**Hand-over after the visit to the model aircraft customer**

They sell kits for gliders, small powered aircraft and small helicopters, and want a digital micro servo to move the control surfaces. They expect to take 30,000 a year.

**Work.** At 6 V it must drive with 0.21 N m, hold 0.42 N m against gusts, and turn at 444 degrees a second unloaded, drawing no more than 3.1 W. Travel is 45 degrees each way. It moves a 1 mm wire pushrod through at least 8 mm. Builders press the linkage on by hand, so allow 50 N straight down on the output.

**Fit.** The kits have a 24 x 12 mm opening, with a nick for the lead in the short edge nearer the output. The servo hangs in it on two screws 28.4 mm apart, in rubber grommets with a 4.2 mm neck and a 2 mm groove, pushed in from the ends. There is 19 mm of depth below the mounting face and 16 mm of height above it. Mass may be 12 g at most, without lead and plug.

**Supply and signal.** The receiver gives 4.8 to 6 V and a 1 to 2 ms pulse, neutral at 1.5 ms, up to 333 times a second. Its pins are 0.64 mm square at 2.54 mm pitch, plus in the middle, and sit up to 200 mm away.

**Surroundings.** Outdoors from -10 to 50 °C, in damp air and vibration. It need not survive immersion.

**Cost.** 8 euros ex works, complete with lead. They will not pay more for a club-level model.

**Our side.** We are a mid-sized hobby equipment firm with our own assembly and electronics benches. Within reach are toolmakers, plastics and rubber moulders, foundries, sheet metal, machining and gear-cutting shops, circuit board makers and the usual catalogue houses.

# The design

**What the motor must give**

I start with the ratio, because speed and torque pull it in opposite directions. A brushed iron-rotor motor of the M10 size, 10 x 8 x 11.5 mm, runs at 15,000 rpm unloaded and stalls at 1.8 mN m on 0.51 A. At 6 V that is 6 x 0.51 = 3.06 W, just inside the 3.1 W allowed with the winding at 20 °C. A coreless motor would start faster, but the 8 euros rule it out.

For 444 degrees a second the ratio may be at most 15,000 x 6 / 444 = 202.7. For 0.21 N m, with 65 % of the torque surviving four greased stages, it must be at least 0.21 / (0.0018 x 0.65) = 179.5. I choose 31/7 x 35/8 x 24/8 x 23/7 = 191, midway between the two. With 37 teeth on the second wheel it would be 202, and the 446 degrees a second which that gives without drag could fall below 444 through the grease alone. At 191 the output stalls at 0.0018 x 191 x 0.65 = 0.223 N m. So 0.21 N m is close to stall, and it is a rating for short spells.

**Fitting 191:1 into a 24 x 12 opening**

The body may be about 23.5 x 11.5 mm, which leaves 0.25 mm all round. With 0.8 mm walls, 21.9 x 9.9 remains inside. The motor stands upright beside the position sensor. Lying down it would need a right-angle mesh, which has to be set in two directions.

Each large wheel is about 9 mm across, so gears on separate axles in a row would run out of length. I stack them in turn on two axles, a fixed 1 mm pin and the sensor's own shaft, with all centres at 5.7 mm. Motor to output is then only 11.4 mm.

Three stages would save a gear. With the last stage kept at 7:23, the other two would need about 7:53, and at 5.7 mm centres that is module 0.19. The middle pinion would carry 13.5 N on such a tooth, where mine carries 16 N on module 0.355. For the same face width that is about 1.6 times the stress. Four stages stay.

**Teeth**

From the second stage on, the modules rise towards the output: 0.3, 0.262, 0.355 and 0.37. The first is coarser than its load needs, because 7 and 31 teeth at 5.7 mm centres call for 0.3, which is also a standard hob size. The last mesh carries 0.21 / 0.0040 m base radius = 52.5 N, so it gets a 4.7 mm face.

Metal wheels would be stronger. But the four moulded gears fill about 0.5 cm³, which is 4 g in steel against 0.8 g in plastic, and the extra 3 g would break the 12 g limit. Gears B, C and the output gear are moulded in PPS with 40 % glass, which keeps its strength in damp air where nylon softens. Gear A turns fastest and carries only 5 N, so it is acetal, which slides well on the pin. The motor pinion has just 0.35 mm between bore and tooth root and is pressed on a knurl. Plastic would creep there, so it is hobbed brass.

**The output and its push**

The pushrod acts 4 mm above the middle of the upper bearing, so that is where a ball bearing earns its cost: an MR74, 4 x 7 x 2 mm, in the top cover. A second one below would need a seat in the case, and gear B ends only 0.15 mm under the output gear. The sensor's shaft carries the lower end instead. It is only 1.4 mm thick, and I estimate 300 to 510 MPa in it at 0.21 N m and twice that when holding. So it is hardened stainless steel, which yields at about 1,300 MPa, and its flat starts well up inside the gear's pocket, away from the worst bending.

The sensor is a potentiometer, keyed to the gear by that flat. A magnetic sensor would not wear, but would cost more and would not serve as an axle. Two small crush ribs on the pocket's flat take out the play.

The 50 N push must not reach the wiper. The gear's pocket stands on the shaft's tip, a collar on the shaft bears on the bush, and the potentiometer's two feet pass the load through the board to two ribs in the bottom cover. Each foot is 1.4 x 0.7 mm, so it sees 25 / 0.98 = 26 MPa. The ribs' crests are only 0.4 mm wide under 0.8 mm of board, which makes 25 / 0.32 = 78 MPa, so they may bed in a little.

A peg on the output gear meets posts in the cover 90 degrees from neutral. That is beyond the commanded 45 and inside the potentiometer's 110. The two tooth spaces under the peg never mesh, so they are filled to give it a solid root.

The horn has four arms with 1 mm holes at 5 and 7 mm. The outer hole strokes 2 x 7 x sin 45° = 9.9 mm and pushes with 0.21 / 0.007 = 30 N.

**A case that keeps three centres true**

A case split lengthwise would divide every shaft seat between two mouldings. I split it across instead, into three. The middle case has a deck that holds the potentiometer, gear pin and motor, and one mould half forms all three seats. I ask for 0.05 mm on their position, which is tight for moulding. The tool's pins will have to be corrected after the first shots.

At 30,000 a year, moulds pay for the case, gears and horn. The case is PA6 with 30 % glass. Its walls are drafted, and the tower over the output gear is cored in one straight draw from the seam. Four 1.2 x 18 screws go up from below and reach 4.5 mm into the top cover. Their heads sit in corner notches, clear of the underside.

The lugs' undersides are 16.8 mm above the floor. Their holes are open at the tips, so that the grommets can be pushed in.

**Board and lead**

One board lies along the bottom, soldered directly to the motor's tabs and the potentiometer's pins, so no loose wires join them. A microcontroller times the pulse and drives an H-bridge. A foam pad keeps the board's parts off the potentiometer. The flat lead is 250 mm long and leaves at the output end, where the opening has its nick. The bottom cover and middle case squeeze it by 0.2 mm; the glue to hold it isn't in the model yet.

**Putting it together**

Potentiometer, pad and motor with its pinion go into the middle case from below, then the board, which is soldered, then the bottom cover. The potentiometer's shaft is turned until the motor stops at a 1.5 ms pulse. From above come the pin, gears A, B and C with grease, and the output gear. The top cover follows with its bearing already pressed in. The inner ring slips over the journal with 0.02 mm of play, so the cover closes without force. Screws, label, horn and horn screw finish it. For service, four screws and the horn open the gear room.

**Check against the brief**

- Driving 0.21 N m: missed at 50 °C, where the winding's resistance is 12 % higher and stall falls to 0.223 / 1.12 = 0.20. The motor needs a winding of lower resistance, with the same turns in thicker wire, and its current limited to 0.51 A. At 20 °C: to be tested, as the 65 % is an estimate and stall comes to only 0.223 by sum. It is not a continuous rating.
- Holding 0.42 N m: to be tested, for brief peaks only. I estimate 130 MPa in the output wheel against about 190, but gear A's pinion comes to about 65 MPa, roughly acetal's limit before friction helps. Heat lowers that limit, so gear A needs a stronger resin. The horn's arm sees about 60 MPa at the hub, more than the 45 or so at which damp nylon starts to yield. So the horn is moulded in the case's glass-filled nylon, which bears about 100 MPa damp; the grip of this stiffer hub on the spline has still to be tried. The motor alone holds 0.0018 x 191 = 0.34 N m. Friction in the gears should lift that to about 0.34 / 0.65 = 0.52, which is to be tested under vibration. If that frees the gears, the motor must give more torque for its current.
- Speed: to be tested. The sum gives 90,000 / 191 = 471 degrees a second without drag in the gears, which leaves 6 % for the grease.
- Power: missed in the cold. At 20 °C stall takes 3.06 W in the motor and 0.03 in the logic, but at -10 °C the motor alone takes 3.06 / 0.88 = 3.5 W, until the bridge gets the current limit. A sudden reversal could draw 2 x 3.06 = 6.1 W, so the firmware must short the motor to a stop before reversing it, at some cost in response. It then starts from rest, at no more than the power of stall; the short peaks are to be tested.
- Travel: met, 45 degrees each way. Stroke: met, 9.9 mm at the outer hole against 8 asked; the inner one gives only 7.1.
- 50 N push: to be tested, above all at the crests of the two ribs.
- Opening, screw pitch, and the grommets' neck and groove: met, with 23.5 x 11.5 mm in 24 x 12, 4.2 mm holes 28.4 apart and 2 mm lugs. Depth: met, 16.8 mm of 19. Height: met, 13.8 mm of 16 to the top of the horn screw, if the grommets' flange under the lugs is no thicker than 2.2.
- Mass: met, about 10 g of 12. Bought parts are 5.1, case 3.2, gears 0.8, and board, pad and horn 0.7.
- Supply, plug and reach: met, with 3.3 V logic below the 4.8 V, contacts at 2.54 mm with plus in the middle, and a 250 mm lead for 200. Pulses at 333 Hz: to be tested with the firmware.
- Temperature, damp and vibration: to be tested. The case has stepped joints but no seals.
- 8 euros: not costed; quotes for 30,000 a year must settle it before release. The iron-rotor motor, moulded gears, single ball bearing, and potentiometer that doubles as an axle all serve it.

A crash can strip teeth, most likely in the last mesh or on gear A's pinion. I also expect 1.6 to 2 degrees of play at the horn, the price of plastic gears with free-running meshes. The customer has yet to say whether their control surfaces stay free of flutter with that; if not, the meshes must be closer. There is no brake, so the output holds only while powered.

design.py (build123d, millimetres) builds the pieces and their assembly, and ends with product, the parts list, where each made piece names the folder of its shop programs. Its other words: bodies: what moves as one, the first standing still; joins: how the copies of a body hold; joints: a tree, each at 0 in the pose drawn; couples: gears, screws, belts and cables; cables: drawn only; order: each copy with the way it comes from, and how far; show: about six seconds of the product at work; yearly: how many are made in a year; spec: the ratings, loads, sizes and flows of such a product; drives: what moves each axis; tools: tool points with their payload; tolerances: datums, sizes and fits that matter, by piece. Part 1 of 2:

FILE: design.py
"""Digital micro servo of the 11.5 mm class: three-part case, four spur stages, one ball bearing, four-arm horn."""

from math import acos, cos, pi, prod, radians, sin, tan

from build123d import *


# Case. The three mouldings share one frame: the middle of the footprint, z = 0 under the bottom cover.
LENGTH, WIDTH, HEIGHT = 23.5, 11.5, 27
WALL, INSIDE_R = 0.8, 0.25
CORNER_R, EDGE_R, FOOT_R, SEAM_BREAK = 0.6, 0.4, 0.8, 0.1
DRAFT, SHORT_DRAFT, SHUT_OFF_DRAFT = 0.5, 1, 5  # on deep walls, on short ones, in the lead's notch
LOWER_SEAM, UPPER_SEAM, LABEL_DECK, TOWER_TOP, PIN_BOSS_TOP = 3.6, 14.5, 21, 25.5, 26.8
TOWER_D, LOBE_D, WAIST_R, COLLAR_D, PIN_BOSS_D = 11.6, 7.2, 0.3, 8.6, 3.4  # the side walls run up flat into the tower
COLLAR_HOLE_D = 5.6
LUG_Z, LUG_T, LUG_SPAN, LUG_ROOT_W, LUG_TIP_W, LUG_R = 16.8, 2, 32.7, 11.3, 10.6, 1.5
LUG_PITCH, LUG_HOLE_D, LUG_SLOT_W = 28.4, 4.2, 2.5
LABEL_X, LABEL_L, LABEL_W, LABEL_T, LABEL_R = 7.5, 6.8, 9.6, 0.1, 0.5
HEAD_NOTCH_H, HEAD_NOTCH_R = 1, 1.15
SCREW_INSET, SCREW_BOSS_R, PILOT_BOSS_R = 1.4, 1.35, 1.3  # from both outer faces; corner bosses below and above the gear deck
SCREW_HOLE_D, SCREW_PILOT_D, SCREW_PILOT_TOP = 1.35, 1, 19.7
DECK_UNDER, DECK_TOP = 13.9, 14.8
REGISTER_TOP, REGISTER_GAP, REGISTER_BREAK = 15.6, 0.05, 7  # the deck's rim locates the top cover, and is open beside the first wheel
LIP_T, LIP_H, LIP_GAP, SIDE_LIP_L, END_LIP_L = 0.4, 0.6, 0.05, 17, 5  # stepped lower joint
RIB_T, RIB_GAP, POT_RIB_PITCH, MOTOR_RIB_PITCH, RIB_FOOT_W = 0.9, 0.03, 3.2, 4, 0.7
BRIDGE_T, BRIDGE_H = 1.3, 2  # cross rib under the gear pin
LEDGE_R = 2.1  # corner ledges under the board
REST_BASE, REST_CREST, REST_CRUSH = 1.2, 0.4, 0.03  # two crush ribs carry the board under the potentiometer's feet
LEAD_IN, SMALL_LEAD_IN = 0.3, 0.2  # the small one where the wall has no room for more
GLUE_GAP, END_ROOM = 0.02, 0.2  # the room over lip, board and pin lets the seams close

# Shafts, all along z on the centre plane
OUTPUT_X = -5.9
CENTRES = 5.7
PIN_X = OUTPUT_X + CENTRES
MOTOR_X = PIN_X + CENTRES
POSE, TRAVEL = 5, 45

# Gear train, 191:1, 20 degree involutes
# Each gear: (module, teeth, profile shift, tip diameter, diameter at which the involute begins, root diameter).
# The pinions' involutes reach down to their base circles. Contact ratios: 1.19, 1.20, 1.20 and 1.22.
PRESSURE_ANGLE, BACKLASH = 20, 0.04  # backlash of a pair; the shifts give 0.02 and 0.01 more at the two meshes of the acetal gear, which grows with heat
MOTOR_PINION, WHEEL_A = (0.3, 7, 0.6, 2.94, 1.97, 1.71), (0.3, 31, -0.7, 9.54, 8.88, 8.3)
PINION_A, WHEEL_B = (0.262, 8, 0.7, 2.85, 1.97, 1.74), (0.262, 35, -0.49, 9.51, 8.85, 8.36)
PINION_B, WHEEL_C = (0.355, 8, 0.7, 3.88, 2.67, 2.44), (0.355, 24, -0.64, 8.82, 8.08, 7.38)
PINION_C, OUTPUT_WHEEL = (0.37, 7, 0.65, 3.64, 2.43, 2.06), (0.37, 23, -0.2, 9.2, 8.2, 7.62)
GEAR_A_Z, GEAR_B_Z, GEAR_C_Z, OUTPUT_Z = 14.95, 16, 17, 19.15  # undersides: A lies on the deck's boss, B on the shaft's shoulder, C on A
FACE_A, FACE_B, FACE_C, OUTPUT_FACE = 0.95, 0.9, 2, 4.7
GEAR_A_H, GEAR_B_H, GEAR_C_H = GEAR_C_Z - GEAR_A_Z, 3, 6.95  # wheel and pinion together
PINION_Z, PINION_H, PINION_BORE = 14.85, 1.3, 1
RUNNING_GAP, THRUST_GAP, EDGE_BREAK = 0.05, 0.05, 0.1
CLOSE_GAP = 0.03  # in the bores of gears B and C, whose play shows at the horn and whose resin hardly shrinks or swells
HUB_RING_D, RIM_W, DISH = 2.4, 0.4, 0.1  # each wheel is dished underneath, so that it bears on its hub ring
GATE_R, GATE_POCKET_D, GATE_POCKET_DEPTH = 2.4, 1.4, 0.35  # a pocket sinks the gate mark
PIN_D, PIN_L, PIN_Z, PIN_CHAMFER = 1, 12, 13.9, 0.15  # ISO 8734, between two blind holes
PIN_SEAT_D, PIN_SEAT_UNDER = 2.4, 24.1  # bosses round the pin in deck and cover
PIN_GRIP, PIN_GAP = 0.01, 0.02  # pressed into the deck, a slip fit in the cover

# Output gear and bearing. The gear stands on the tip of the potentiometer's shaft, and a pull lifts it against the bearing.
BEARING_BORE, BEARING_D, BEARING_W, BEARING_Z = 4, 7, 2, 24.5  # MR74
SEAT_GRIP = 0.04  # interference of the outer ring in the cover
JOURNAL_GAP, END_FLOAT = 0.02, 0.1  # the inner ring slips over the journal, so the cover closes without force
SEAT_RIBS, SEAT_RIB_R, SEAT_RIB_GRIP = 8, 0.5, 0.1  # crush ribs, which still grip in a seat at its upper limit
INNER_RING_D, OUTER_RING_BORE, SHIELD_SINK = 4.8, 6.2, 0.15
SPLINE_TEETH, SPLINE_D, SPLINE_ROOT_D, SERRATION_LAND, SPLINE_TOP = 20, 3.9, 3.5, 0.2, 29.1  # land in pitches
SPLINE_GRIP = 0.04  # the horn pushes on tight
PEG_W, PEG_INNER_R, PEG_H, PEG_RIB_H = 2, 3.65, 0.7, 0.4  # its rib passes under the bearing
POST_W, POST_UNDER, POST_INNER_R = 1.3, 24.05, 3.6  # the peg meets a post 90 degrees from neutral
CORING_D, CORING_HUB_D, CORING_DEPTH = 5.4, 3.6, 2.4
KEY_RIB_PITCH, KEY_RIB_R, KEY_GRIP = 0.6, 0.2, 0.04  # two crush ribs on the pocket's flat take the play out of the feedback
HORN_PILOT_D, HORN_PILOT_DEPTH = 1.5, 4.9

# Horn
HORN_TOP, HORN_T, HORN_SPAN, ARM_ROOT_W, ARM_TIP_W, ARM_TIP_R, ARM_ROOT_R, HORN_EDGE_R = 30.2, 1.4, 17, 4.2, 4, 1.4, 0.8, 0.3
HUB_D, HUB_Z, RECESS_D, RECESS_DEPTH = 6.2, 27.3, 3.9, 0.5
HORN_HOLE_D = 1.8
LINK_HOLE_D, LINK_RADII = 1, (5, 7)  # for 1 mm pushrod wire

# Thread-forming screws with a cross recess: (thread, length, head diameter, head height, pitch)
HORN_SCREW = (1.7, 5, 3.6, 0.9, 0.5)
CASE_SCREW = (1.2, 18, 2, 0.7, 0.35)

# Motor, M10 size
MOTOR_D, MOTOR_FLATS, MOTOR_L, MOTOR_CAP_L, MOTOR_EDGE_R = 10, 8, 11.5, 1.8, 0.5
NOSE_D, NOSE_H, TAIL_D, TAIL_H = 3.4, 0.8, 2.6, 0.5
MOTOR_SHAFT_D, MOTOR_SHAFT_OUT = 1, 2.85
PINION_GRIP = 0.03  # the knurl stands this much over the pinion's bore; drawn smooth
ARMATURE_D, ARMATURE_L, ARMATURE_TOP, ARMATURE_SLOT, AIR_GAP, COMMUTATOR_D, COMMUTATOR_L = 6, 6.5, 1.5, 0.8, 0.15, 1.8, 1.5
TAB_PITCH, TAB_W, TAB_T, TAB_L = 7, 0.7, 0.2, 1.3

# Potentiometer for board mounting: it stands on two feet, and its neck seats under the gear deck
POT_L, POT_W, POT_H, POT_Z, POT_CORNER = 9, 8, 5, 4.5, 2.1
POT_NECK_D, POT_BUSH_D = 5, 3.6
POT_FOOT_L, POT_FOOT_T, POT_FOOT_H = 1.4, 0.7, 4
POT_JOURNAL_D, POT_COLLAR_D, POT_COLLAR_H, POT_PLAY = 1.6, 2.4, 0.3, 0.02  # the collar bears on the bush and keeps thrust off the wiper
POT_SHAFT_D, POT_FLAT, POT_FLAT_Z, POT_SHAFT_TOP = 1.4, 1.1, 21.9, 23.4
WIPER_D, WIPER_T = 6, 1.2
TERMINAL_PITCH, TERMINAL_Y, TERMINAL_W, TERMINAL_T, TERMINAL_L = 1.27, 2.65, 0.4, 0.25, 3.4
PAD_L, PAD_W, PAD_T, PAD_R, PAD_Y = 7, 5, 1, 1.5, -0.5

# Board
BOARD_L, BOARD_W, BOARD_Z, BOARD_CUT_R, BOARD_PLAY = 21.6, 9.6, 1.5, 1.55, 0.1
BOARD_T = 0.8
BOARD_TOP = BOARD_Z + BOARD_T
TAIL_HOLE_D, TAB_HOLE_D, TERMINAL_HOLE_D = 3, 1, 0.7
LEAD_PAD_X = -9.7

# Lead, 250 long, coiled behind the case, and its universal (JR) servo plug at 2.54 pitch
CORE_D, CORE_PITCH, LEAD_NOTCH_W, LEAD_SQUEEZE, LEAD_BEND_X = 0.9, 1, 4.4, 0.2, -10.1
PLUG_L, PLUG_W, PLUG_T, PLUG_PITCH, PLUG_KEY = 14, 7.9, 2.6, 2.54, 0.5
CAVITY_W, PLUG_FRONT, PLUG_MOUTH, WINDOW_X, WINDOW_L = 1.8, 1, 1, 7, 3
CONTACT_W, CONTACT_L, CRIMP_L, CONTACT_PIN = 1.6, 6, 4.5, 0.64
LEAD_Z = BOARD_TOP + CORE_D / 2
# Each stretch: (turn to the right, its radius or the straight length, height at the end, core pitch at the end)
LEAD_RUN = [(75, 3.8, LEAD_Z, CORE_PITCH), (0, 4, 3.3, CORE_PITCH), (0, 14.5, 5.5, CORE_PITCH), (1905, 5.8, CORE_D / 2, CORE_PITCH),
            (0, 6.4, CORE_D / 2, CORE_PITCH), (90, 11, CORE_D / 2, CORE_PITCH), (90, 6.2, PLUG_T / 2, PLUG_PITCH)]

SCREW_PLACES = [(sx * (LENGTH / 2 - SCREW_INSET), sy * (WIDTH / 2 - SCREW_INSET)) for sx in (-1, 1) for sy in (-1, 1)]
TAB_PLACES = [(MOTOR_X + side * TAB_PITCH / 2, 0) for side in (-1, 1)]
TERMINAL_PLACES = [(OUTPUT_X + k * TERMINAL_PITCH, TERMINAL_Y) for k in (-1, 0, 1)]
ON_BASE = (Align.CENTER, Align.CENTER, Align.MIN)
HANGING = (Align.CENTER, Align.CENTER, Align.MAX)


def level(z):
    return Plane.XY.offset(z)


def underside(z):
    """A sketch plane that looks down."""
    return Plane((0, 0, z), x_dir=(1, 0, 0), z_dir=(0, 0, -1))


def polar(r, angle):
    return r * cos(angle), r * sin(angle)


def tip_radius(gear):
    return gear[3] / 2


def root_radius(gear):
    return gear[5] / 2


def gear_outline(gear, turned=0):
    """Involute spur teeth, one of them on +x before the outline is turned; a full round root runs tangent into each two flanks."""
    module, teeth, shift, _, form_d, _ = gear
    pressure, pitch = radians(PRESSURE_ANGLE), 2 * pi / teeth
    base, root, tip = module * teeth / 2 * cos(pressure), root_radius(gear), tip_radius(gear)
    at_base = (pi / 2 + 2 * shift * tan(pressure) - BACKLASH / module / 2) / teeth + tan(pressure) - pressure
    start = max(base, form_d / 2)
    radii = [start + (tip - start) * share for share in (0, 0.03, 0.12, 0.35, 0.65, 1)]
    flank = [(r, at_base - tan(acos(base / r)) + acos(base / r)) for r in radii]
    foot = flank[0][1]
    lean = foot - acos(base / start)
    handle = (start * cos(pitch / 2 - foot) - root) / cos(pitch / 2 - lean) * 4 / 3
    edges = []
    for k in range(teeth):
        middle = radians(turned) + k * pitch
        for side in (-1, 1):
            edges.append(Edge.make_spline([Vector(polar(r, middle + side * half)) for r, half in flank]))
        edges.append(Edge.make_three_point_arc(*(polar(tip, middle + side * flank[-1][1]) for side in (-1, 0, 1))))
        left, right = Vector(polar(start, middle + foot)), Vector(polar(start, middle + pitch - foot))
        edges.append(Edge.make_bezier(left, left - Vector(polar(handle, middle + lean)), right - Vector(polar(handle, middle + pitch - lean)), right))
    face = Face(Wire(edges))
    return face if face.normal_at().Z > 0 else -face


def end_chamfer(radius, top, size):
    """What a chamfer takes from the upper end of teeth or a spline, in section."""
    with BuildSketch(Plane.XZ, mode=Mode.PRIVATE) as section:
        Polygon((radius - size, top), (radius + size, top - 2 * size), (radius + size, top), align=None)
    return section.sketch


def serration(teeth, tip_d, root_d, grip=0):
    """Straight-sided teeth round a shaft; the socket that takes them is smaller by its grip."""
    corners = [(tip_d, -SERRATION_LAND / 2), (tip_d, SERRATION_LAND / 2), (root_d, (1 - SERRATION_LAND) / 2), (root_d, (1 + SERRATION_LAND) / 2)]
    with BuildSketch(mode=Mode.PRIVATE) as outline:
        Polygon(*[polar((d - grip) / 2, (k + share) * 2 * pi / teeth) for k in range(teeth) for d, share in corners], align=None)
    return outline.sketch


def corner_patches(radius):
    """The four corners of the footprint, each rounded about its screw."""
    with BuildSketch(mode=Mode.PRIVATE) as patches:
        with GridLocations(LENGTH, WIDTH, 2, 2):
            RectangleRounded(2 * (SCREW_INSET + radius), 2 * (SCREW_INSET + radius), radius)
    return patches.sketch


def room_outline(boss_radius, gap=0):
    """The inside of the case at a seam, between the four screw bosses."""
    bosses = corner_patches(boss_radius + gap)
    with BuildSketch(mode=Mode.PRIVATE) as room:
        Rectangle(LENGTH - 2 * (WALL + gap), WIDTH - 2 * (WALL + gap))
        add(bosses, mode=Mode.SUBTRACT)
    return room.sketch


def tower_outline(wall=0):
    """The tower over the output gear and the lobe over the last pinion; with a wall, the room inside them."""
    with BuildSketch(mode=Mode.PRIVATE) as tower:
        for x, d in ((OUTPUT_X, TOWER_D), (PIN_X, LOBE_D)):
            with Locations((x, 0)):
                Circle(d / 2 - wall)
        fillet(tower.vertices().filter_by(lambda v: abs(v.Y) > WALL), WAIST_R + wall)
    return tower.sketch


def drafted(outline, start, end, angle=DRAFT):
    """An outline drawn from one height to another, narrowing as it goes."""
    with BuildPart(mode=Mode.PRIVATE) as prism:
        extrude(level(start) * outline, amount=abs(end - start), dir=(0, 0, end - start))
        draft(prism.faces().filter_by(lambda f: abs(f.normal_at().Z) < 0.5), level(start), angle if end > start else -angle)
    return prism.part


def hollow(outline, mouth, floor):
    """A drafted pocket with its floor rounded into its walls."""
    with BuildPart(mode=Mode.PRIVATE) as pocket:
        add(drafted(outline, mouth, floor))
        fillet(pocket.edges().group_by(Axis.Z)[-1 if floor > mouth else 0], INSIDE_R)
    return pocket.part


def lip_outline(gap=0):
    """The inner half of the wall along both sides and the motor end; with a gap, the rebate that takes it."""
    with BuildSketch(mode=Mode.PRIVATE) as lip:
        with GridLocations(0, WIDTH - 2 * WALL + LIP_T, 1, 2):
            Rectangle(SIDE_LIP_L + 2 * gap, LIP_T + 2 * gap)
        with Locations((LENGTH / 2 - WALL + LIP_T / 2, 0)):
            Rectangle(LIP_T + 2 * gap, END_LIP_L + 2 * gap)
    return lip.sketch


def lead_notch_outline():
    """The lead's way out, seen on the end wall; its sides lean, as the two mould halves shut there."""
    top = LEAD_NOTCH_W / 2 + (LOWER_SEAM - BOARD_TOP) * tan(radians(SHUT_OFF_DRAFT))
    with BuildSketch(Plane.YZ.offset(-LENGTH / 2), mode=Mode.PRIVATE) as notch:
        Polygon((-LEAD_NOTCH_W / 2, BOARD_TOP), (LEAD_NOTCH_W / 2, BOARD_TOP), (top, LOWER_SEAM), (-top, LOWER_SEAM), align=None)
    return notch.sketch


def key_outline():
    """The potentiometer shaft with its flat."""
    with BuildSketch(mode=Mode.PRIVATE) as key:
        Circle(POT_SHAFT_D / 2)
        with Locations((POT_SHAFT_D / 2 - POT_FLAT, 0)):
            Rectangle(POT_SHAFT_D, POT_SHAFT_D, align=(Align.MAX, Align.CENTER), mode=Mode.SUBTRACT)
    return key.sketch


def motor_outline():
    with BuildSketch(mode=Mode.PRIVATE) as can:
        Circle(MOTOR_D / 2)
        Rectangle(MOTOR_D + 1, MOTOR_FLATS, mode=Mode.INTERSECT)
    return can.sketch


def rims(part, z, diameter):
    """The circular edges of one diameter at one height."""
    return part.edges().filter_by(GeomType.CIRCLE).filter_by(lambda e: abs(e.center().Z - z) < 1e-3 and abs(2 * e.radius - diameter) < 1e-3)


def make_top_cover():
    ceiling, tower_ceiling = LABEL_DECK - WALL, TOWER_TOP - WALL
    with BuildPart() as tower:
        add(drafted(tower_outline(), ceiling, TOWER_TOP))
        fillet(tower.edges().group_by(Axis.Z)[-1], EDGE_R)
        with BuildSketch(level(LUG_Z)):
            Rectangle(2 * LENGTH, WIDTH)
        extrude(amount=HEIGHT - LUG_Z, taper=DRAFT, mode=Mode.INTERSECT)
    room, tower_room = hollow(room_outline(PILOT_BOSS_R), UPPER_SEAM, ceiling), hollow(tower_outline(WALL), UPPER_SEAM, tower_ceiling)
    with BuildPart() as cover:
        # box, drafted both ways from the underside of the lugs
        for plane, height in ((level(LUG_Z), LABEL_DECK - LUG_Z), (underside(LUG_Z), LUG_Z - UPPER_SEAM)):
            with BuildSketch(plane):
                RectangleRounded(LENGTH, WIDTH, CORNER_R)
            extrude(amount=height, taper=DRAFT)
        fillet(cover.edges().group_by(Axis.Z)[-1], EDGE_R)
        # gear tower, pin boss and bearing collar
        add(tower.part)
        for x, d, top in ((PIN_X, PIN_BOSS_D, PIN_BOSS_TOP), (OUTPUT_X, COLLAR_D, HEIGHT)):
            with BuildSketch(level(tower_ceiling)):
                with Locations((x, 0)):
                    Circle(d / 2)
            extrude(amount=top - tower_ceiling, taper=SHORT_DRAFT)
            fillet(cover.edges().group_by(Axis.Z)[-1], EDGE_R)
        # mounting lugs with their open holes
        with BuildSketch(mode=Mode.PRIVATE) as lugs:
            side = [(LUG_SPAN / 2, LUG_TIP_W / 2), (LENGTH / 2 - WALL, LUG_ROOT_W / 2), (WALL - LENGTH / 2, LUG_ROOT_W / 2), (-LUG_SPAN / 2, LUG_TIP_W / 2)]
            Polygon(*side, *[(-x, -y) for x, y in side], align=None)
            fillet(lugs.vertices().filter_by(lambda v: abs(v.X) > LENGTH / 2), LUG_R)
        add(drafted(lugs.sketch, LUG_Z, LUG_Z + LUG_T, SHORT_DRAFT))
        with BuildSketch(level(LUG_Z)):
            with GridLocations(LUG_PITCH, 0, 2, 1):
                Circle(LUG_HOLE_D / 2)
            with GridLocations(LUG_SPAN, 0, 2, 1):
                Rectangle(LUG_SPAN - LUG_PITCH, LUG_SLOT_W)
        extrude(amount=LUG_T, mode=Mode.SUBTRACT)
        # gear room; the tower's bore runs down to the seam in one draft and clears the two wheels on the output axis
        add(room, mode=Mode.SUBTRACT)
        add(tower_room, mode=Mode.SUBTRACT)
        # two stop posts for the output gear's peg, and the upper seat of the gear pin
        with BuildSketch(level(POST_UNDER)):
            with Locations((OUTPUT_X, 0)):
                Circle((TOWER_D - WALL) / 2)
                Circle(POST_INNER_R, mode=Mode.SUBTRACT)
            with Locations((OUTPUT_X + (PEG_W + POST_W) / 2, 0)):
                Rectangle(POST_W, WIDTH, mode=Mode.INTERSECT)
        extrude(amount=tower_ceiling - POST_UNDER)
        with Locations((PIN_X, 0, PIN_SEAT_UNDER)):
            Cylinder(PIN_SEAT_D / 2, tower_ceiling - PIN_SEAT_UNDER, align=ON_BASE)
            Cylinder((PIN_D + PIN_GAP) / 2, PIN_Z + PIN_L + END_ROOM - PIN_SEAT_UNDER, align=ON_BASE, mode=Mode.SUBTRACT)
        chamfer(rims(cover, PIN_SEAT_UNDER, PIN_D + PIN_GAP), LEAD_IN)
        # seat for the MR74 bearing
        with BuildSketch(Plane((OUTPUT_X, 0, tower_ceiling))):
            Circle((BEARING_D - SEAT_GRIP) / 2)
            with PolarLocations((BEARING_D - SEAT_RIB_GRIP) / 2 + SEAT_RIB_R, SEAT_RIBS, 180 / SEAT_RIBS):
                Circle(SEAT_RIB_R, mode=Mode.SUBTRACT)
        extrude(amount=BEARING_Z + BEARING_W - tower_ceiling, mode=Mode.SUBTRACT)
        with Locations((OUTPUT_X, 0, tower_ceiling)):
            Cone(POST_INNER_R, BEARING_D / 2 - SEAT_RIB_GRIP, LEAD_IN, align=ON_BASE, mode=Mode.SUBTRACT)
            Cylinder(COLLAR_HOLE_D / 2, HEIGHT, align=ON_BASE, mode=Mode.SUBTRACT)
        # pilot holes for the case screws
        with Locations(*[(x, y, UPPER_SEAM) for x, y in SCREW_PLACES]):
            Cylinder(SCREW_PILOT_D / 2, SCREW_PILOT_TOP - UPPER_SEAM, align=ON_BASE, mode=Mode.SUBTRACT)
            Cone(CASE_SCREW[0] / 2, SCREW_PILOT_D / 2, LEAD_IN, align=ON_BASE, mode=Mode.SUBTRACT)
    return cover.part


def make_middle_case():
    room, register, lip = hollow(room_outline(SCREW_BOSS_R), LOWER_SEAM, DECK_UNDER), room_outline(PILOT_BOSS_R, REGISTER_GAP), lip_outline()
    deck = room_outline(PILOT_BOSS_R, REGISTER_GAP + WALL)
    rib_face, rib_under = MOTOR_FLATS / 2 + RIB_GAP, LOWER_SEAM - LIP_H
    rib_w = WIDTH / 2 - WALL + LIP_T / 2 - rib_face
    rib_xs = [x + side * pitch / 2 for x, pitch in ((OUTPUT_X, POT_RIB_PITCH), (MOTOR_X, MOTOR_RIB_PITCH)) for side in (-1, 1)]
    with BuildPart() as case:
        with BuildSketch(level(LOWER_SEAM)):
            RectangleRounded(LENGTH, WIDTH, CORNER_R)
        extrude(amount=UPPER_SEAM - LOWER_SEAM, taper=DRAFT)
        chamfer(case.edges().filter_by(Plane.XY), SEAM_BREAK)
        # gear deck with the rim that stands up into the top cover, and the lower seat of the gear pin
        with BuildSketch(level(UPPER_SEAM)):
            add(register)
        extrude(amount=REGISTER_TOP - UPPER_SEAM)
        chamfer(case.edges().group_by(Axis.Z)[-1], LEAD_IN)
        with BuildSketch(level(DECK_TOP)):
            add(deck)
            with Locations((PIN_X, 0)):
                Rectangle(REGISTER_BREAK, WIDTH)
        extrude(amount=REGISTER_TOP - DECK_TOP, mode=Mode.SUBTRACT)
        with Locations((PIN_X, 0, DECK_TOP)):
            Cylinder(PIN_SEAT_D / 2, GEAR_A_Z - DECK_TOP, align=ON_BASE)
        # room for motor and potentiometer
        add(room, mode=Mode.SUBTRACT)
        # locating lip, and the tongue that clamps the lead
        with BuildSketch(level(LOWER_SEAM)):
            add(lip)
        extrude(amount=-LIP_H)
        lip_ends = case.edges().group_by(Axis.Z)[0]
        chamfer([*lip_ends.group_by(Axis.Y)[0], *lip_ends.group_by(Axis.Y)[-1], *lip_ends.group_by(Axis.X)[-1]], SMALL_LEAD_IN)
        with Locations(((WALL - LENGTH) / 2, 0, LOWER_SEAM)):
            Box(WALL, LEAD_NOTCH_W - 2 * LIP_GAP, LOWER_SEAM - LEAD_Z - CORE_D / 2 + LEAD_SQUEEZE, align=HANGING)
        # ribs on the flats of motor and potentiometer; the outer four reach down to the board
        with BuildSketch(mode=Mode.PRIVATE) as ribs:
            with Locations(*[(x, side * (rib_face + rib_w / 2)) for x in rib_xs for side in (-1, 1)]):
                Rectangle(RIB_T, rib_w)
        add([drafted(rib, DECK_UNDER, rib_under) for rib in ribs.faces()])
        with Locations(*[(x, side * (BOARD_W - RIB_FOOT_W / 2) / 2 - side * BOARD_PLAY, rib_under) for x in (rib_xs[0], rib_xs[-1]) for side in (-1, 1)]):
            Box(RIB_T - 2 * BOARD_PLAY, RIB_FOOT_W, rib_under - BOARD_TOP - END_ROOM, align=HANGING)
        # cross rib under the gear pin, flared into the deck
        with BuildSketch(Plane.XZ):
            tip = BRIDGE_T / 2 - BRIDGE_H * tan(radians(SHORT_DRAFT))
            side = [(BRIDGE_T / 2 + LEAD_IN, DECK_UNDER), (BRIDGE_T / 2, DECK_UNDER - LEAD_IN), (tip, DECK_UNDER - BRIDGE_H)]
            Polygon(*[(PIN_X - x, z) for x, z in side], *[(PIN_X + x, z) for x, z in reversed(side)], align=None)
        extrude(amount=(WIDTH - WALL) / 2, both=True)
        # seats of potentiometer bush, motor nose and gear pin
        for x, d in ((OUTPUT_X, POT_BUSH_D + GLUE_GAP), (MOTOR_X, NOSE_D + GLUE_GAP)):
            with Locations((x, 0, DECK_UNDER)):
                Cylinder(d / 2, DECK_TOP - DECK_UNDER, align=ON_BASE, mode=Mode.SUBTRACT)
            chamfer(rims(case, DECK_UNDER, d), LEAD_IN)
        with Locations((PIN_X, 0, PIN_Z)):
            Cylinder((PIN_D - PIN_GRIP) / 2, PIN_L, align=ON_BASE, mode=Mode.SUBTRACT)
        chamfer(rims(case, GEAR_A_Z, PIN_D - PIN_GRIP), SMALL_LEAD_IN)
        with Locations(*[(x, y, LOWER_SEAM) for x, y in SCREW_PLACES]):
            Cylinder(SCREW_HOLE_D / 2, UPPER_SEAM - LOWER_SEAM, align=ON_BASE, mode=Mode.SUBTRACT)
        chamfer(rims(case, LOWER_SEAM, SCREW_HOLE_D), LEAD_IN)
    return case.part


def make_bottom_cover():
    room, rebate, lead_notch = hollow(room_outline(SCREW_BOSS_R), LOWER_SEAM, WALL), lip_outline(LIP_GAP), lead_notch_outline()
    ledges, notches = corner_patches(LEDGE_R), corner_patches(HEAD_NOTCH_R)
    with BuildPart() as cover:
        with BuildSketch(underside(LOWER_SEAM)):
            RectangleRounded(LENGTH, WIDTH, CORNER_R)
        extrude(amount=LOWER_SEAM, taper=DRAFT)
        # room for the board, with a ledge in each corner
        add(room, mode=Mode.SUBTRACT)
        with BuildSketch(level(WALL)):
            add(ledges)
            Rectangle(LENGTH - WALL, WIDTH - WALL, mode=Mode.INTERSECT)
        extrude(amount=BOARD_Z - BOARD_PLAY - WALL)
        # crush ribs, which take the output's thrust from the potentiometer's feet
        for side in (-1, 1):
            with BuildSketch(Plane.XZ.offset(side * POT_W / 2)):
                section = [(REST_BASE / 2, WALL), (REST_CREST / 2, BOARD_Z + REST_CRUSH)]
                Polygon(*[(OUTPUT_X + x, z) for x, z in section], *[(OUTPUT_X - x, z) for x, z in reversed(section)], align=None)
            extrude(amount=side * (WIDTH - WALL - POT_W) / 2)
        # rebate for the middle case's lip and notch for the lead
        with BuildSketch(level(LOWER_SEAM)):
            add(rebate)
        extrude(amount=-LIP_H - END_ROOM, mode=Mode.SUBTRACT)
        extrude(lead_notch, amount=2 * WALL, both=True, mode=Mode.SUBTRACT)
        # corner notches for the screw heads
        with BuildSketch():
            add(notches)
        extrude(amount=HEAD_NOTCH_H, mode=Mode.SUBTRACT)
        fillet(cover.edges().group_by(Axis.Z)[0].filter_by(lambda e: e.length > WIDTH / 2), FOOT_R)
        with Locations(*SCREW_PLACES):
            Cylinder(SCREW_HOLE_D / 2, LOWER_SEAM, align=ON_BASE, mode=Mode.SUBTRACT)
    return cover.part


def compound_gear(wheel, face, pinion, height, bore, lead_in):
    """A wheel and its pinion in one piece, running loose on an axle"""
    tooth_ends = end_chamfer(tip_radius(pinion), height, SMALL_LEAD_IN)
    with BuildPart() as gear:
        extrude(gear_outline(wheel), amount=face)
        extrude(level(face) * gear_outline(pinion), amount=height - face)
        revolve(tooth_ends, axis=Axis.Z, mode=Mode.SUBTRACT)
        with BuildSketch():
            Circle(root_radius(wheel) - RIM_W)
            Circle(HUB_RING_D / 2, mode=Mode.SUBTRACT)
        extrude(amount=DISH, mode=Mode.SUBTRACT)
        with Locations((0, GATE_R, 0)):
            Cylinder(GATE_POCKET_D / 2, GATE_POCKET_DEPTH, align=ON_BASE, mode=Mode.SUBTRACT)
        Cylinder(bore / 2, height, align=ON_BASE, mode=Mode.SUBTRACT)
        if lead_in:
            chamfer(rims(gear, 0, bore), lead_in)
    return gear.part


def make_gear_a():
    return compound_gear(WHEEL_A, FACE_A, PINION_A, GEAR_A_H, PIN_D + RUNNING_GAP, LEAD_IN)


def make_gear_b():
    """The rim of its bore lies on the shaft's shoulder, so the lead-in is on the shaft."""
    return compound_gear(WHEEL_B, FACE_B, PINION_B, GEAR_B_H, POT_SHAFT_D + CLOSE_GAP, 0)


def make_gear_c():
    return compound_gear(WHEEL_C, FACE_C, PINION_C, GEAR_C_H, PIN_D + CLOSE_GAP, LEAD_IN)


def make_output_gear():
    """Wheel, stop peg, bearing journal and spline in one piece"""
    key, spline = key_outline(), serration(SPLINE_TEETH, SPLINE_D, SPLINE_ROOT_D)
    shoulder, journal_top, top = BEARING_Z - END_FLOAT - OUTPUT_Z, BEARING_Z + BEARING_W - OUTPUT_Z, SPLINE_TOP - OUTPUT_Z
    spline_end = end_chamfer(SPLINE_D / 2, top, LEAD_IN)
    tip, pitch = tip_radius(OUTPUT_WHEEL), 2 * pi / OUTPUT_WHEEL[1]
    with BuildPart() as gear:
        extrude(gear_outline(OUTPUT_WHEEL, 180 / OUTPUT_WHEEL[1]), amount=OUTPUT_FACE)
        Cylinder(INNER_RING_D / 2, shoulder, align=ON_BASE)
        Cylinder((BEARING_BORE - JOURNAL_GAP) / 2, journal_top, align=ON_BASE)
        with BuildSketch(level(journal_top)):
            add(spline)
        extrude(amount=top - journal_top)
        # lead-in for bearing and horn
        revolve(spline_end, axis=Axis.Z, mode=Mode.SUBTRACT)
        # stop peg and its rib, on a solid rim: the two tooth spaces under it, which never come into mesh, are filled
        with BuildSketch():
            Circle(tip)
            Polygon((0, 0), polar(2 * tip, pi - pitch), polar(2 * tip, pi + pitch), align=None, mode=Mode.INTERSECT)
        extrude(amount=OUTPUT_FACE)
        for inner, height in ((0, PEG_RIB_H), (PEG_INNER_R, PEG_H)):
            with BuildSketch(level(OUTPUT_FACE)):
                Circle(tip)
                with Locations((-inner, 0)):
                    Rectangle(2 * tip, PEG_W, align=(Align.MAX, Align.CENTER), mode=Mode.INTERSECT)
            extrude(amount=height)
        # coring
        with BuildSketch():
            Circle(CORING_D / 2)
            Circle(CORING_HUB_D / 2, mode=Mode.SUBTRACT)
        extrude(amount=CORING_DEPTH, mode=Mode.SUBTRACT)
        # pocket for the potentiometer shaft: round at the mouth, where the shaft is bent most, keyed above, and its floor stands on the tip
        Cylinder(POT_SHAFT_D / 2, POT_FLAT_Z - OUTPUT_Z + END_ROOM, align=ON_BASE, mode=Mode.SUBTRACT)
        chamfer(rims(gear, 0, POT_SHAFT_D), SMALL_LEAD_IN)
        with BuildSketch():
            add(key)
            with Locations(*[(POT_SHAFT_D / 2 - POT_FLAT + KEY_GRIP - KEY_RIB_R, side * KEY_RIB_PITCH / 2) for side in (-1, 1)]):
                Circle(KEY_RIB_R, mode=Mode.SUBTRACT)
        extrude(amount=POT_SHAFT_TOP - OUTPUT_Z, mode=Mode.SUBTRACT)
        # pilot hole for the horn screw
        with Locations((0, 0, top)):
            CounterSinkHole(HORN_PILOT_D / 2, HORN_HOLE_D / 2, HORN_PILOT_DEPTH, counter_sink_angle=60)
    return gear.part


def make_motor_pinion():
    """Pressed on the motor shaft"""
    tooth_ends = end_chamfer(tip_radius(MOTOR_PINION), PINION_H, LEAD_IN)
    with BuildPart() as pinion:
        extrude(gear_outline(MOTOR_PINION), amount=PINION_H)
        revolve(tooth_ends, axis=Axis.Z, mode=Mode.SUBTRACT)
        Cylinder(PINION_BORE / 2, PINION_H, align=ON_BASE, mode=Mode.SUBTRACT)
        chamfer(rims(pinion, 0, PINION_BORE), EDGE_BREAK)
    return pinion.part


def make_horn():
    socket, top = serration(SPLINE_TEETH, SPLINE_D, SPLINE_ROOT_D, SPLINE_GRIP), HORN_TOP - HUB_Z
    arm = [(ARM_ROOT_W / 2, -ARM_ROOT_W / 2), (HORN_SPAN / 2, -ARM_TIP_W / 2), (HORN_SPAN / 2, ARM_TIP_W / 2)]
    with BuildPart() as horn:
        with BuildSketch(level(top - HORN_T)) as cross:
            Polygon(*[Vector(corner).rotate(Axis.Z, 90 * k) for k in range(4) for corner in arm], align=None)
            fillet(cross.vertices().filter_by(lambda v: Vector(v).length > HUB_D), ARM_TIP_R)
            fillet(cross.vertices().filter_by(lambda v: Vector(v).length < HUB_D), ARM_ROOT_R)
        extrude(amount=HORN_T)
        fillet(horn.edges().group_by(Axis.Z)[-1], HORN_EDGE_R)
        with BuildSketch(underside(top - HORN_T)):
            Circle(HUB_D / 2)
        extrude(amount=top - HORN_T, taper=SHORT_DRAFT)
        # splined socket with its lead-in
        extrude(socket, amount=SPLINE_TOP - HUB_Z, mode=Mode.SUBTRACT)
        Cone(SPLINE_D / 2 + EDGE_BREAK, SPLINE_ROOT_D / 2 - EDGE_BREAK, LEAD_IN, align=ON_BASE, mode=Mode.SUBTRACT)
        with Locations((0, 0, top)):
            CounterBoreHole(HORN_HOLE_D / 2, RECESS_D / 2, RECESS_DEPTH)
            for radius in LINK_RADII:
                with PolarLocations(radius, 4):
                    Hole(LINK_HOLE_D / 2)
    return horn.part


def make_label():
    with BuildPart() as label:
        with BuildSketch():
            RectangleRounded(LABEL_L, LABEL_W, LABEL_R)
        extrude(amount=LABEL_T)
    return label.part


def make_insulating_pad():
    """Between the potentiometer's back and the board"""
    with BuildPart() as pad:
        with BuildSketch():
            RectangleRounded(PAD_L, PAD_W, PAD_R)
        extrude(amount=PAD_T)
    return pad.part


def make_control_board():
    """The bare board"""
    corners = corner_patches(BOARD_CUT_R)
    with BuildPart() as board:
        with BuildSketch():
            Rectangle(BOARD_L, BOARD_W)
            add(corners, mode=Mode.SUBTRACT)
            for places, d in (([(MOTOR_X, 0)], TAIL_HOLE_D), (TAB_PLACES, TAB_HOLE_D), (TERMINAL_PLACES, TERMINAL_HOLE_D)):
                with Locations(*places):
                    Circle(d / 2, mode=Mode.SUBTRACT)
        extrude(amount=BOARD_T)
    return board.part


def tapping_screw(d, length, head_d, head_h, pitch):
    """Pan head with a cross recess; the origin is under the head."""
    with BuildPart() as screw:
        Cylinder(head_d / 2, head_h, align=ON_BASE)
        fillet(screw.edges().group_by(Axis.Z)[-1], 0.7 * head_h)
        Cylinder(d / 2, length, align=HANGING)
        chamfer(screw.edges().group_by(Axis.Z)[0], pitch / 2)
        for plane in (Plane.XZ, Plane.YZ):
            with BuildSketch(plane):
                Polygon((-0.28 * head_d, head_h), (-0.1 * head_d, 0.1 * head_h), (0.1 * head_d, 0.1 * head_h), (0.28 * head_d, head_h), align=None)
            extrude(amount=0.06 * head_d, both=True, mode=Mode.SUBTRACT)
    return screw.part


def make_horn_screw():
    return tapping_screw(*HORN_SCREW)


def make_case_screw():
    return tapping_screw(*CASE_SCREW)


def make_gear_pin():
    with BuildPart() as pin:
        Cylinder(PIN_D / 2, PIN_L, align=ON_BASE)
        chamfer(pin.edges().filter_by(GeomType.CIRCLE), PIN_CHAMFER)
    return pin.part


def make_bearing_inner_ring():
    with BuildPart() as ring:
        Cylinder(INNER_RING_D / 2, BEARING_W, align=ON_BASE)
        Hole(BEARING_BORE / 2)
        chamfer(ring.edges().filter_by(GeomType.CIRCLE).group_by(SortBy.RADIUS)[0], EDGE_BREAK)
    return ring.part


def make_bearing_outer_ring():
    with BuildPart() as ring:
        Cylinder(BEARING_D / 2, BEARING_W, align=ON_BASE)
        chamfer(ring.edges().filter_by(GeomType.CIRCLE), EDGE_BREAK)
        with Locations((0, 0, 0), (0, 0, BEARING_W)):
            Cylinder(OUTER_RING_BORE / 2, 2 * SHIELD_SINK, mode=Mode.SUBTRACT)
        Hole((INNER_RING_D + RUNNING_GAP) / 2)
    return ring.part


def make_motor_can():
    """Steel can with its magnets; the front face is z = 0."""
    outline = motor_outline()
    with BuildPart() as can:
        extrude(outline, amount=MOTOR_CAP_L - MOTOR_L)
        fillet(can.edges().group_by(Axis.Z)[-1], MOTOR_EDGE_R)
        Cylinder(NOSE_D / 2, NOSE_H, align=ON_BASE)
        chamfer(can.edges().group_by(Axis.Z)[-1], EDGE_BREAK)
        with Locations((0, 0, -MOTOR_EDGE_R)):
            Cylinder(ARMATURE_D / 2 + AIR_GAP, MOTOR_L, align=HANGING, mode=Mode.SUBTRACT)
        Hole((MOTOR_SHAFT_D + RUNNING_GAP) / 2)
    return can.part


def make_motor_end_cap():
    """Brush carrier with the rear bush."""
    outline = motor_outline()
    with BuildPart() as cap:
        extrude(outline, amount=MOTOR_CAP_L)
        Cylinder(TAIL_D / 2, TAIL_H, align=HANGING)
        with Locations((0, 0, WALL)):
            Cylinder(ARMATURE_D / 2, MOTOR_CAP_L, align=ON_BASE, mode=Mode.SUBTRACT)
        Hole((MOTOR_SHAFT_D + RUNNING_GAP) / 2)
    return cap.part


def make_motor_tab():
    with BuildPart() as tab:
        Box(TAB_T, TAB_W, TAB_L, align=HANGING)
    return tab.part


def make_motor_rotor():
    """Three-pole armature, commutator and shaft; z = 0 is the can's front face."""
    with BuildPart() as rotor:
        with BuildSketch(level(-ARMATURE_TOP)):
            Circle(ARMATURE_D / 2)
            with PolarLocations(ARMATURE_D / 2, 3):
                Rectangle(ARMATURE_D / 2, ARMATURE_SLOT, mode=Mode.SUBTRACT)
        extrude(amount=-ARMATURE_L)
        with Locations((0, 0, WALL + THRUST_GAP - MOTOR_L)):
            Cylinder(COMMUTATOR_D / 2, COMMUTATOR_L, align=ON_BASE)
        with Locations((0, 0, -MOTOR_EDGE_R - THRUST_GAP)):
            Cylinder(COMMUTATOR_D / 2, ARMATURE_TOP, align=HANGING)
        with Locations((0, 0, -MOTOR_L)):
            Cylinder(MOTOR_SHAFT_D / 2, MOTOR_L + PINION_Z - DECK_UNDER, align=ON_BASE)
        with Locations((0, 0, MOTOR_SHAFT_OUT)):
            Cylinder((PINION_BORE + PINION_GRIP) / 2, MOTOR_SHAFT_OUT + DECK_UNDER - PINION_Z, align=HANGING)
        chamfer(rotor.edges().group_by(Axis.Z)[-1], EDGE_BREAK)
    return rotor.part


def make_potentiometer_body():
    """The shoulder that seats under the gear deck is z = 0."""
    back, bush_top = POT_Z - DECK_UNDER, DECK_TOP - DECK_UNDER
    with BuildPart() as body:
        with Locations((0, 0, back)):
            Box(POT_L, POT_W, POT_H, align=ON_BASE)
        chamfer(body.edges().filter_by(Axis.Z), POT_CORNER)
        chamfer(body.edges().group_by(Axis.Z)[-1], LEAD_IN)
        Cylinder(POT_NECK_D / 2, -back - POT_H, align=HANGING)
        Cylinder(POT_BUSH_D / 2, bush_top, align=ON_BASE)
        chamfer(body.edges().group_by(Axis.Z)[-1], EDGE_BREAK)
        with Locations(*[(0, side * (POT_W + POT_FOOT_T) / 2, BOARD_TOP - DECK_UNDER) for side in (-1, 1)]):
            Box(POT_FOOT_L, POT_FOOT_T, POT_FOOT_H, align=ON_BASE)
        # wiper room, bore, and the collar's seat
        with Locations((0, 0, back + WALL)):
            Cylinder(WIPER_D / 2 + AIR_GAP, WIPER_T + AIR_GAP + THRUST_GAP, align=ON_BASE, mode=Mode.SUBTRACT)
            Cylinder((POT_JOURNAL_D + POT_PLAY) / 2, bush_top - back, align=ON_BASE, mode=Mode.SUBTRACT)
        with Locations((0, 0, bush_top)):
            Cylinder(POT_COLLAR_D / 2 + THRUST_GAP, POT_COLLAR_H, align=HANGING, mode=Mode.SUBTRACT)
    return body.part


def make_potentiometer_terminal():
    """A stiff pin, pointed to find its hole in the board."""
    with BuildPart() as terminal:
        Box(TERMINAL_W, TERMINAL_T, TERMINAL_L, align=HANGING)
        chamfer(terminal.edges().group_by(Axis.Z)[0], EDGE_BREAK)
    return terminal.part


def make_potentiometer_shaft():
    """Wiper disc, journal with its thrust collar, the axle of gear B above the journal's shoulder, and the flat that keys the output gear."""
    key, wiper = key_outline(), POT_Z + WALL + AIR_GAP - DECK_UNDER
    with BuildPart() as shaft:
        with Locations((0, 0, wiper)):
            Cylinder(WIPER_D / 2, WIPER_T, align=ON_BASE)
            Cylinder(POT_JOURNAL_D / 2, GEAR_B_Z - DECK_UNDER - wiper, align=ON_BASE)
        with Locations((0, 0, DECK_TOP - DECK_UNDER)):
            Cylinder(POT_COLLAR_D / 2, POT_COLLAR_H, align=HANGING)
        Cylinder(POT_SHAFT_D / 2, POT_FLAT_Z - DECK_UNDER, align=ON_BASE)
        extrude(key, amount=POT_SHAFT_TOP - DECK_UNDER)
        chamfer(shaft.edges().group_by(Axis.Z)[-1], SMALL_LEAD_IN)
    return shaft.part


def make_receiver_plug():
    """Lies on z = 0; the lead enters at x = 0 and the pins at the far end."""
    with BuildPart() as plug:
        Box(PLUG_L, PLUG_W, PLUG_T, align=(Align.MIN, Align.CENTER, Align.MIN))
        chamfer(plug.edges().filter_by(Axis.X).group_by(Axis.Z)[-1], PLUG_KEY)
        with GridLocations(0, PLUG_PITCH, 1, 3):
            with Locations((0, 0, PLUG_T / 2)):
                Box(PLUG_L - PLUG_FRONT, CAVITY_W, CAVITY_W, align=(Align.MIN, Align.CENTER, Align.CENTER), mode=Mode.SUBTRACT)
                Box(PLUG_L, PLUG_MOUTH, PLUG_MOUTH, align=(Align.MIN, Align.CENTER, Align.CENTER), mode=Mode.SUBTRACT)
            with Locations((WINDOW_X, 0, PLUG_T / 2)):
                Box(WINDOW_L, PLUG_MOUTH, PLUG_T, align=ON_BASE, mode=Mode.SUBTRACT)
    return plug.part


def make_socket_contact():
    """Crimp barrel and box for a 0.64 square pin, along +x from the barrel's mouth."""
    with BuildPart() as contact:
        with BuildSketch(Plane.YZ):
            Circle(CONTACT_W / 2 - EDGE_BREAK)
        extrude(amount=CRIMP_L)
        with BuildSketch(Plane.YZ.offset(CRIMP_L)):
            Rectangle(CONTACT_W, CONTACT_W)
            Rectangle(CONTACT_PIN, CONTACT_PIN, mode=Mode.SUBTRACT)
        extrude(amount=CONTACT_L)
    return contact.part


def meshing(wheel, wheel_angle, toward, pinion):
    """The angle of a pinion that meshes with a wheel and lies in the direction toward from it."""
    teeth_past = (toward - wheel_angle) * wheel[1] / 360
    return (toward + 180 - (0.5 - teeth_past) * 360 / pinion[1]) % (360 / pinion[1])


ANGLE_C = meshing(OUTPUT_WHEEL, POSE + 180 / OUTPUT_WHEEL[1], 0, PINION_C)
ANGLE_B = meshing(WHEEL_C, ANGLE_C, 180, PINION_B)
ANGLE_A = meshing(WHEEL_B, ANGLE_B, 0, PINION_A)
ANGLE_MOTOR = meshing(WHEEL_A, ANGLE_A, 0, MOTOR_PINION)


def lead_stations():
    """The lead's centre line from the case to the plug: (x, y, z, heading, core pitch, rise of z and of pitch a mm)."""
    x, y, z, heading, pitch = LEAD_BEND_X, 0, LEAD_Z, pi, CORE_PITCH
    stations = [(x, y, z, heading, pitch, 0, 0)]
    for turn, size, end_z, end_pitch in LEAD_RUN:
        steps = max(round(turn / 45), 1)
        angle, dz, spread = radians(turn) / steps, (end_z - z) / steps, (end_pitch - pitch) / steps
        chord = 2 * size * sin(angle / 2) if turn else size
        for k in range(steps):
            x, y = x + chord * cos(heading - angle / 2), y + chord * sin(heading - angle / 2)
            z, heading, pitch, inside = z + dz, heading - angle, pitch + spread, k < steps - 1
            stations.append((x, y, z, heading, pitch, inside * dz / chord, inside * spread / chord))
    return stations


PLUG_X, PLUG_Y = lead_stations()[-1][:2]
CRIMP_X = PLUG_X - (PLUG_L - PLUG_FRONT - CONTACT_L - CRIMP_L)


def lead_core(side):
    """One core from its pad on the board to its contact; side is 1 for the left one, seen along the lead."""
    along = [["case", [x - side * pitch * sin(a), y + side * pitch * cos(a), z], [cos(a) - side * spread * sin(a), sin(a) + side * spread * cos(a), rise]]
             for x, y, z, a, pitch, rise, spread in lead_stations()]
    return [["case", [LEAD_PAD_X, -side * CORE_PITCH, LEAD_Z], [-1, 0, 0]], *along, ["case", [CRIMP_X, PLUG_Y - side * PLUG_PITCH, PLUG_T / 2], [-1, 0, 0]]]

if __name__ == "__main__":
    case_screw, tab, terminal, contact = make_case_screw(), make_motor_tab(), make_potentiometer_terminal(), make_socket_contact()
    assembly = Compound(children=[
        Location((0, 0, 0)) * make_middle_case(),  # Middle case-1
        Location((0, 0, 0)) * make_top_cover(),  # Top cover-1
        Location((0, 0, 0)) * make_bottom_cover(),  # Bottom cover-1
        *[Location((x, y, HEAD_NOTCH_H), (180, 0, 0)) * case_screw for x, y in SCREW_PLACES],  # Case screw
        Location((LABEL_X, 0, LABEL_DECK)) * make_label(),  # Label-1
        Location((MOTOR_X, 0, DECK_UNDER)) * make_motor_can(),  # Motor can-1
        Location((MOTOR_X, 0, DECK_UNDER - MOTOR_L)) * make_motor_end_cap(),  # Motor end cap-1
        Location((*TAB_PLACES[0], DECK_UNDER - MOTOR_L)) * tab,  # Motor plus tab-1
        Location((*TAB_PLACES[1], DECK_UNDER - MOTOR_L)) * tab,  # Motor minus tab-1
        Location((MOTOR_X, 0, DECK_UNDER), (0, 0, ANGLE_MOTOR)) * make_motor_rotor(),  # Motor rotor-1
        Location((MOTOR_X, 0, PINION_Z), (0, 0, ANGLE_MOTOR)) * make_motor_pinion(),  # Motor pinion-1
        Location((OUTPUT_X, 0, DECK_UNDER)) * make_potentiometer_body(),  # Potentiometer body-1
        Location((*TERMINAL_PLACES[0], POT_Z)) * terminal,  # Potentiometer ground terminal-1
        Location((*TERMINAL_PLACES[1], POT_Z)) * terminal,  # Potentiometer wiper terminal-1
        Location((*TERMINAL_PLACES[2], POT_Z)) * terminal,  # Potentiometer supply terminal-1
        Location((OUTPUT_X, 0, DECK_UNDER), (0, 0, POSE)) * make_potentiometer_shaft(),  # Potentiometer shaft-1
        Location((OUTPUT_X, PAD_Y, POT_Z - PAD_T)) * make_insulating_pad(),  # Insulating pad-1
        Location((0, 0, BOARD_Z)) * make_control_board(),  # Control board-1
        Location((PIN_X, 0, PIN_Z)) * make_gear_pin(),  # Gear pin-1
        Location((PIN_X, 0, GEAR_A_Z), (0, 0, ANGLE_A)) * make_gear_a(),  # Gear A-1
        Location((OUTPUT_X, 0, GEAR_B_Z), (0, 0, ANGLE_B)) * make_gear_b(),  # Gear B-1
        Location((PIN_X, 0, GEAR_C_Z), (0, 0, ANGLE_C)) * make_gear_c(),  # Gear C-1
        Location((OUTPUT_X, 0, OUTPUT_Z), (0, 0, POSE)) * make_output_gear(),  # Output gear-1
        Location((OUTPUT_X, 0, BEARING_Z)) * make_bearing_inner_ring(),  # Bearing inner ring-1
        Location((OUTPUT_X, 0, BEARING_Z)) * make_bearing_outer_ring(),  # Bearing outer ring-1
        Location((OUTPUT_X, 0, HUB_Z), (0, 0, POSE)) * make_horn(),  # Horn-1
        Location((OUTPUT_X, 0, HORN_TOP - RECESS_DEPTH), (0, 0, POSE)) * make_horn_screw(),  # Horn screw-1
        Location((PLUG_X, PLUG_Y, 0), (0, 0, 180)) * make_receiver_plug(),  # Receiver plug-1
        *[Location((CRIMP_X, PLUG_Y + k * PLUG_PITCH, PLUG_T / 2), (0, 0, 180)) * contact for k in (-1, 0, 1)],  # Socket contact
    ])


def copies(piece, count):
    return [f"{piece}-{k + 1}" for k in range(count)]


def own_thread(screw):
    return [{"male": True, "d": screw[0], "pitch": -screw[4], "from": [0, 0, 0], "to": [0, 0, -screw[1]]}]


def shaft(name, x, z):
    return {"name": name, "type": "hinge", "on": "case", "moves": name, "at": [x, 0, z], "axis": [0, 0, 1]}


def stage(follows, drive, pinion, wheel, between):
    return {"follows": follows, "drive": drive, "ratio": -wheel[1] / pinion[1], "between": between}


UP, DOWN = [0, 0, 1], [0, 0, -1]
SEAT_POSITION, PINION_BORE_BAND, BEARING_SEAT_BAND = 0.05, 0.02, 0.09  # the three shaft seats lie in one mould half, and its pins are set to the first samples
DRIVING_NM, HOLDING_NM, SPEED = 0.21, 0.42, 444
MOTOR_STALL_NM, MOTOR_RPM, EFFICIENCY = 0.0018, 15000, 0.65  # at 6 V and 0.51 A; four greased stages with their axles
RATIO = prod(wheel[1] / pinion[1] for pinion, wheel in ((MOTOR_PINION, WHEEL_A), (PINION_A, WHEEL_B), (PINION_B, WHEEL_C), (PINION_C, OUTPUT_WHEEL)))
STALL_NM = round(MOTOR_STALL_NM * RATIO * EFFICIENCY, 3)
LINK_POINT = [OUTPUT_X + LINK_RADII[-1] * cos(radians(POSE)), LINK_RADII[-1] * sin(radians(POSE)), HORN_TOP - HORN_T / 2]
PUSHROD_N, HOLDING_N = (1000 * torque / LINK_RADII[-1] for torque in (DRIVING_NM, HOLDING_NM))
FITTING_N = 50  # pushing the horn on, or a driver on its screw
MOTOR = f"brushed DC motor M10, 10 x 8 x 11.5, knurled shaft 1, 6 V, {MOTOR_RPM} rpm unloaded, 0.51 A and {1000 * MOTOR_STALL_NM:g} mN m at stall"
POTENTIOMETER = f"servo potentiometer 9 mm, 5k linear, 220 deg, board pins, hardened stainless shaft {POT_SHAFT_D} with thrust collar and flat"
BEARING = "ball bearing MR74, 4 x 7 x 2"
PLUG = "universal (JR) receiver plug, DC power supply and signal, 6 V 3 A, 3-pin connector at 2.54 mm pitch"
TABS = ["Motor plus tab", "Motor minus tab"]
TERMINALS = [f"Potentiometer {name} terminal" for name in ("ground", "wiper", "supply")]
MOTOR_PARTS = ["Motor can-1", "Motor end cap-1", *[f"{name}-1" for name in TABS], "Motor rotor-1"]
POT_PARTS = ["Potentiometer body-1", *[f"{name}-1" for name in TERMINALS], "Potentiometer shaft-1"]

product = {
    "name": "Digital micro servo",
    "yearly": 30000,
    "pieces": {
        "Top cover": {"folder": "top_cover", "material": "PA6-GF30", "finish": "#26262c plastic"},
        "Middle case": {"folder": "middle_case", "material": "PA6-GF30", "finish": "#26262c plastic"},
        "Bottom cover": {"folder": "bottom_cover", "material": "PA6-GF30", "finish": "#26262c plastic"},
        # The first gear carries 5 N at the rated torque, and runs between brass and the filled resin
        "Gear A": {"folder": "gear_a", "material": "acetal (POM)", "finish": "#e6e2d6 plastic"},
        "Gear B": {"folder": "gear_b", "material": "PPS-GF40", "finish": "#5a5148 plastic"},
        "Gear C": {"folder": "gear_c", "material": "PPS-GF40", "finish": "#5a5148 plastic"},
        "Output gear": {"folder": "output_gear", "material": "PPS-GF40", "finish": "#5a5148 plastic"},
        "Motor pinion": {"folder": "motor_pinion", "material": "brass C360", "finish": "brass"},
        "Horn": {"folder": "horn", "material": "PA6-GF30", "finish": "#ecedf8 plastic"},
        "Label": {"folder": "label", "material": "PET", "finish": "black plastic"},
        "Insulating pad": {"folder": "insulating_pad", "material": "foam", "finish": "dark grey foam"},
        "Control board": {"folder": "control_board", "material": "FR4", "finish": "green plastic"},
        "Motor can": {"bought": MOTOR, "material": "steel, nickel plated", "finish": "nickel", "grams": 2.1},
        "Motor end cap": {"bought": MOTOR, "material": "PBT-GF30", "finish": "black plastic", "grams": 0.18},
        **{name: {"bought": MOTOR, "material": "brass", "finish": "brass", "grams": 0.002} for name in TABS},
        "Motor rotor": {"bought": MOTOR, "material": "steel and copper", "finish": "copper", "grams": 0.9},
        "Potentiometer body": {"bought": POTENTIOMETER, "material": "PBT-GF30", "finish": "green plastic", "grams": 0.55},
        **{name: {"bought": POTENTIOMETER, "material": "brass", "finish": "brass", "grams": 0.003} for name in TERMINALS},
        "Potentiometer shaft": {"bought": POTENTIOMETER, "material": "stainless steel 420, hardened", "finish": "steel", "grams": 0.3},
        "Bearing inner ring": {"bought": BEARING, "material": "bearing steel 100Cr6", "finish": "steel", "grams": 0.08},
        "Bearing outer ring": {"bought": BEARING, "material": "bearing steel 100Cr6", "finish": "steel", "grams": 0.17},
        "Gear pin": {"bought": "hardened dowel pin 1 m6 x 12, steel, ISO 8734", "material": "hardened steel, 60 HRC", "finish": "ground steel", "grams": 0.07},
        "Case screw": {"bought": "thread-forming pan head screw 1.2 x 18, cross recess", "material": "steel", "finish": "blackened steel", "grams": 0.15, "threads": own_thread(CASE_SCREW)},
        "Horn screw": {"bought": "thread-forming pan head screw 1.7 x 5, head 3.6, cross recess", "material": "steel, nickel plated", "finish": "nickel", "grams": 0.13, "threads": own_thread(HORN_SCREW)},
        "Receiver plug": {"bought": PLUG, "material": "PBT-GF30", "finish": "black plastic", "grams": 0.2},
        "Socket contact": {"bought": PLUG, "material": "phosphor bronze, gold plated", "finish": "gold", "grams": 0.06},
    },
    "bodies": {
        "case": ["Middle case-1"],
        "output": ["Output gear-1", "Potentiometer shaft-1", "Bearing inner ring-1", "Horn-1", "Horn screw-1"],
        "gear C": ["Gear C-1"],
        "gear B": ["Gear B-1"],
        "gear A": ["Gear A-1"],
        "rotor": ["Motor rotor-1", "Motor pinion-1"],
    },
    "joins": [
        ["Motor pinion-1", "Motor rotor-1", "press"],
        ["Motor can-1", "Middle case-1", "glue"],
        ["Potentiometer body-1", "Middle case-1", "glue"],
        ["Insulating pad-1", "Potentiometer body-1", "glue"],
        *[[f"{name}-1", "Control board-1", "solder"] for name in TABS + TERMINALS],
        ["Gear pin-1", "Middle case-1", "press"],
        ["Horn-1", "Output gear-1", "press"],
        ["Bearing outer ring-1", "Top cover-1", "press"],
        ["Label-1", "Top cover-1", "glue"],
    ],
    "joints": [
        {**shaft("output", OUTPUT_X, BEARING_Z + BEARING_W / 2), "range": [-TRAVEL - POSE, TRAVEL - POSE]},  # the controller's travel, well inside the stop posts
        shaft("gear C", PIN_X, GEAR_C_Z),
        shaft("gear B", OUTPUT_X, GEAR_B_Z),
        shaft("gear A", PIN_X, GEAR_A_Z),
        shaft("rotor", MOTOR_X, DECK_UNDER),
    ],
    "couples": [
        stage("gear C", "output", PINION_C, OUTPUT_WHEEL, ["Gear C-1", "Output gear-1"]),
        stage("gear B", "gear C", PINION_B, WHEEL_C, ["Gear B-1", "Gear C-1"]),
        stage("gear A", "gear B", PINION_A, WHEEL_B, ["Gear A-1", "Gear B-1"]),
        stage("rotor", "gear A", MOTOR_PINION, WHEEL_A, ["Motor pinion-1", "Gear A-1"]),
    ],
    "drives": [{"joint": "output", "by": ["Motor can-1", "Motor rotor-1"], "rated": DRIVING_NM, "peak": STALL_NM, "speed": SPEED, "brake": False}],
    "tools": [{"on": "Horn-1", "at": LINK_POINT, "payload_kg": round(PUSHROD_N / 9.81, 1)}],
    # Rails: V+, 4.8 to 6 V, 0.51 A at most, from the receiver through the plug and the red and brown cores to J1;
    #   +3V3, 5 mA, from regulator U3, for controller U1, the logic of bridge U2 and the potentiometer.
    # Motor: H-bridge U2 (1.8 A), through the motor's two tabs, which are soldered into the board.
    # Potentiometer: ground, wiper and +3V3 through its three pins, which are soldered into the board; the wiper goes to U1's converter.
    # Command: 1 to 2 ms pulses on the orange core, through R1 to U1. No brake, fan or stop button: the drive stops with the supply.
    "cables": [{"d": CORE_D, "finish": f"{colour} plastic", "through": lead_core(side)} for side, colour in ((1, "#3a2418"), (0, "red"), (-1, "orange"))],
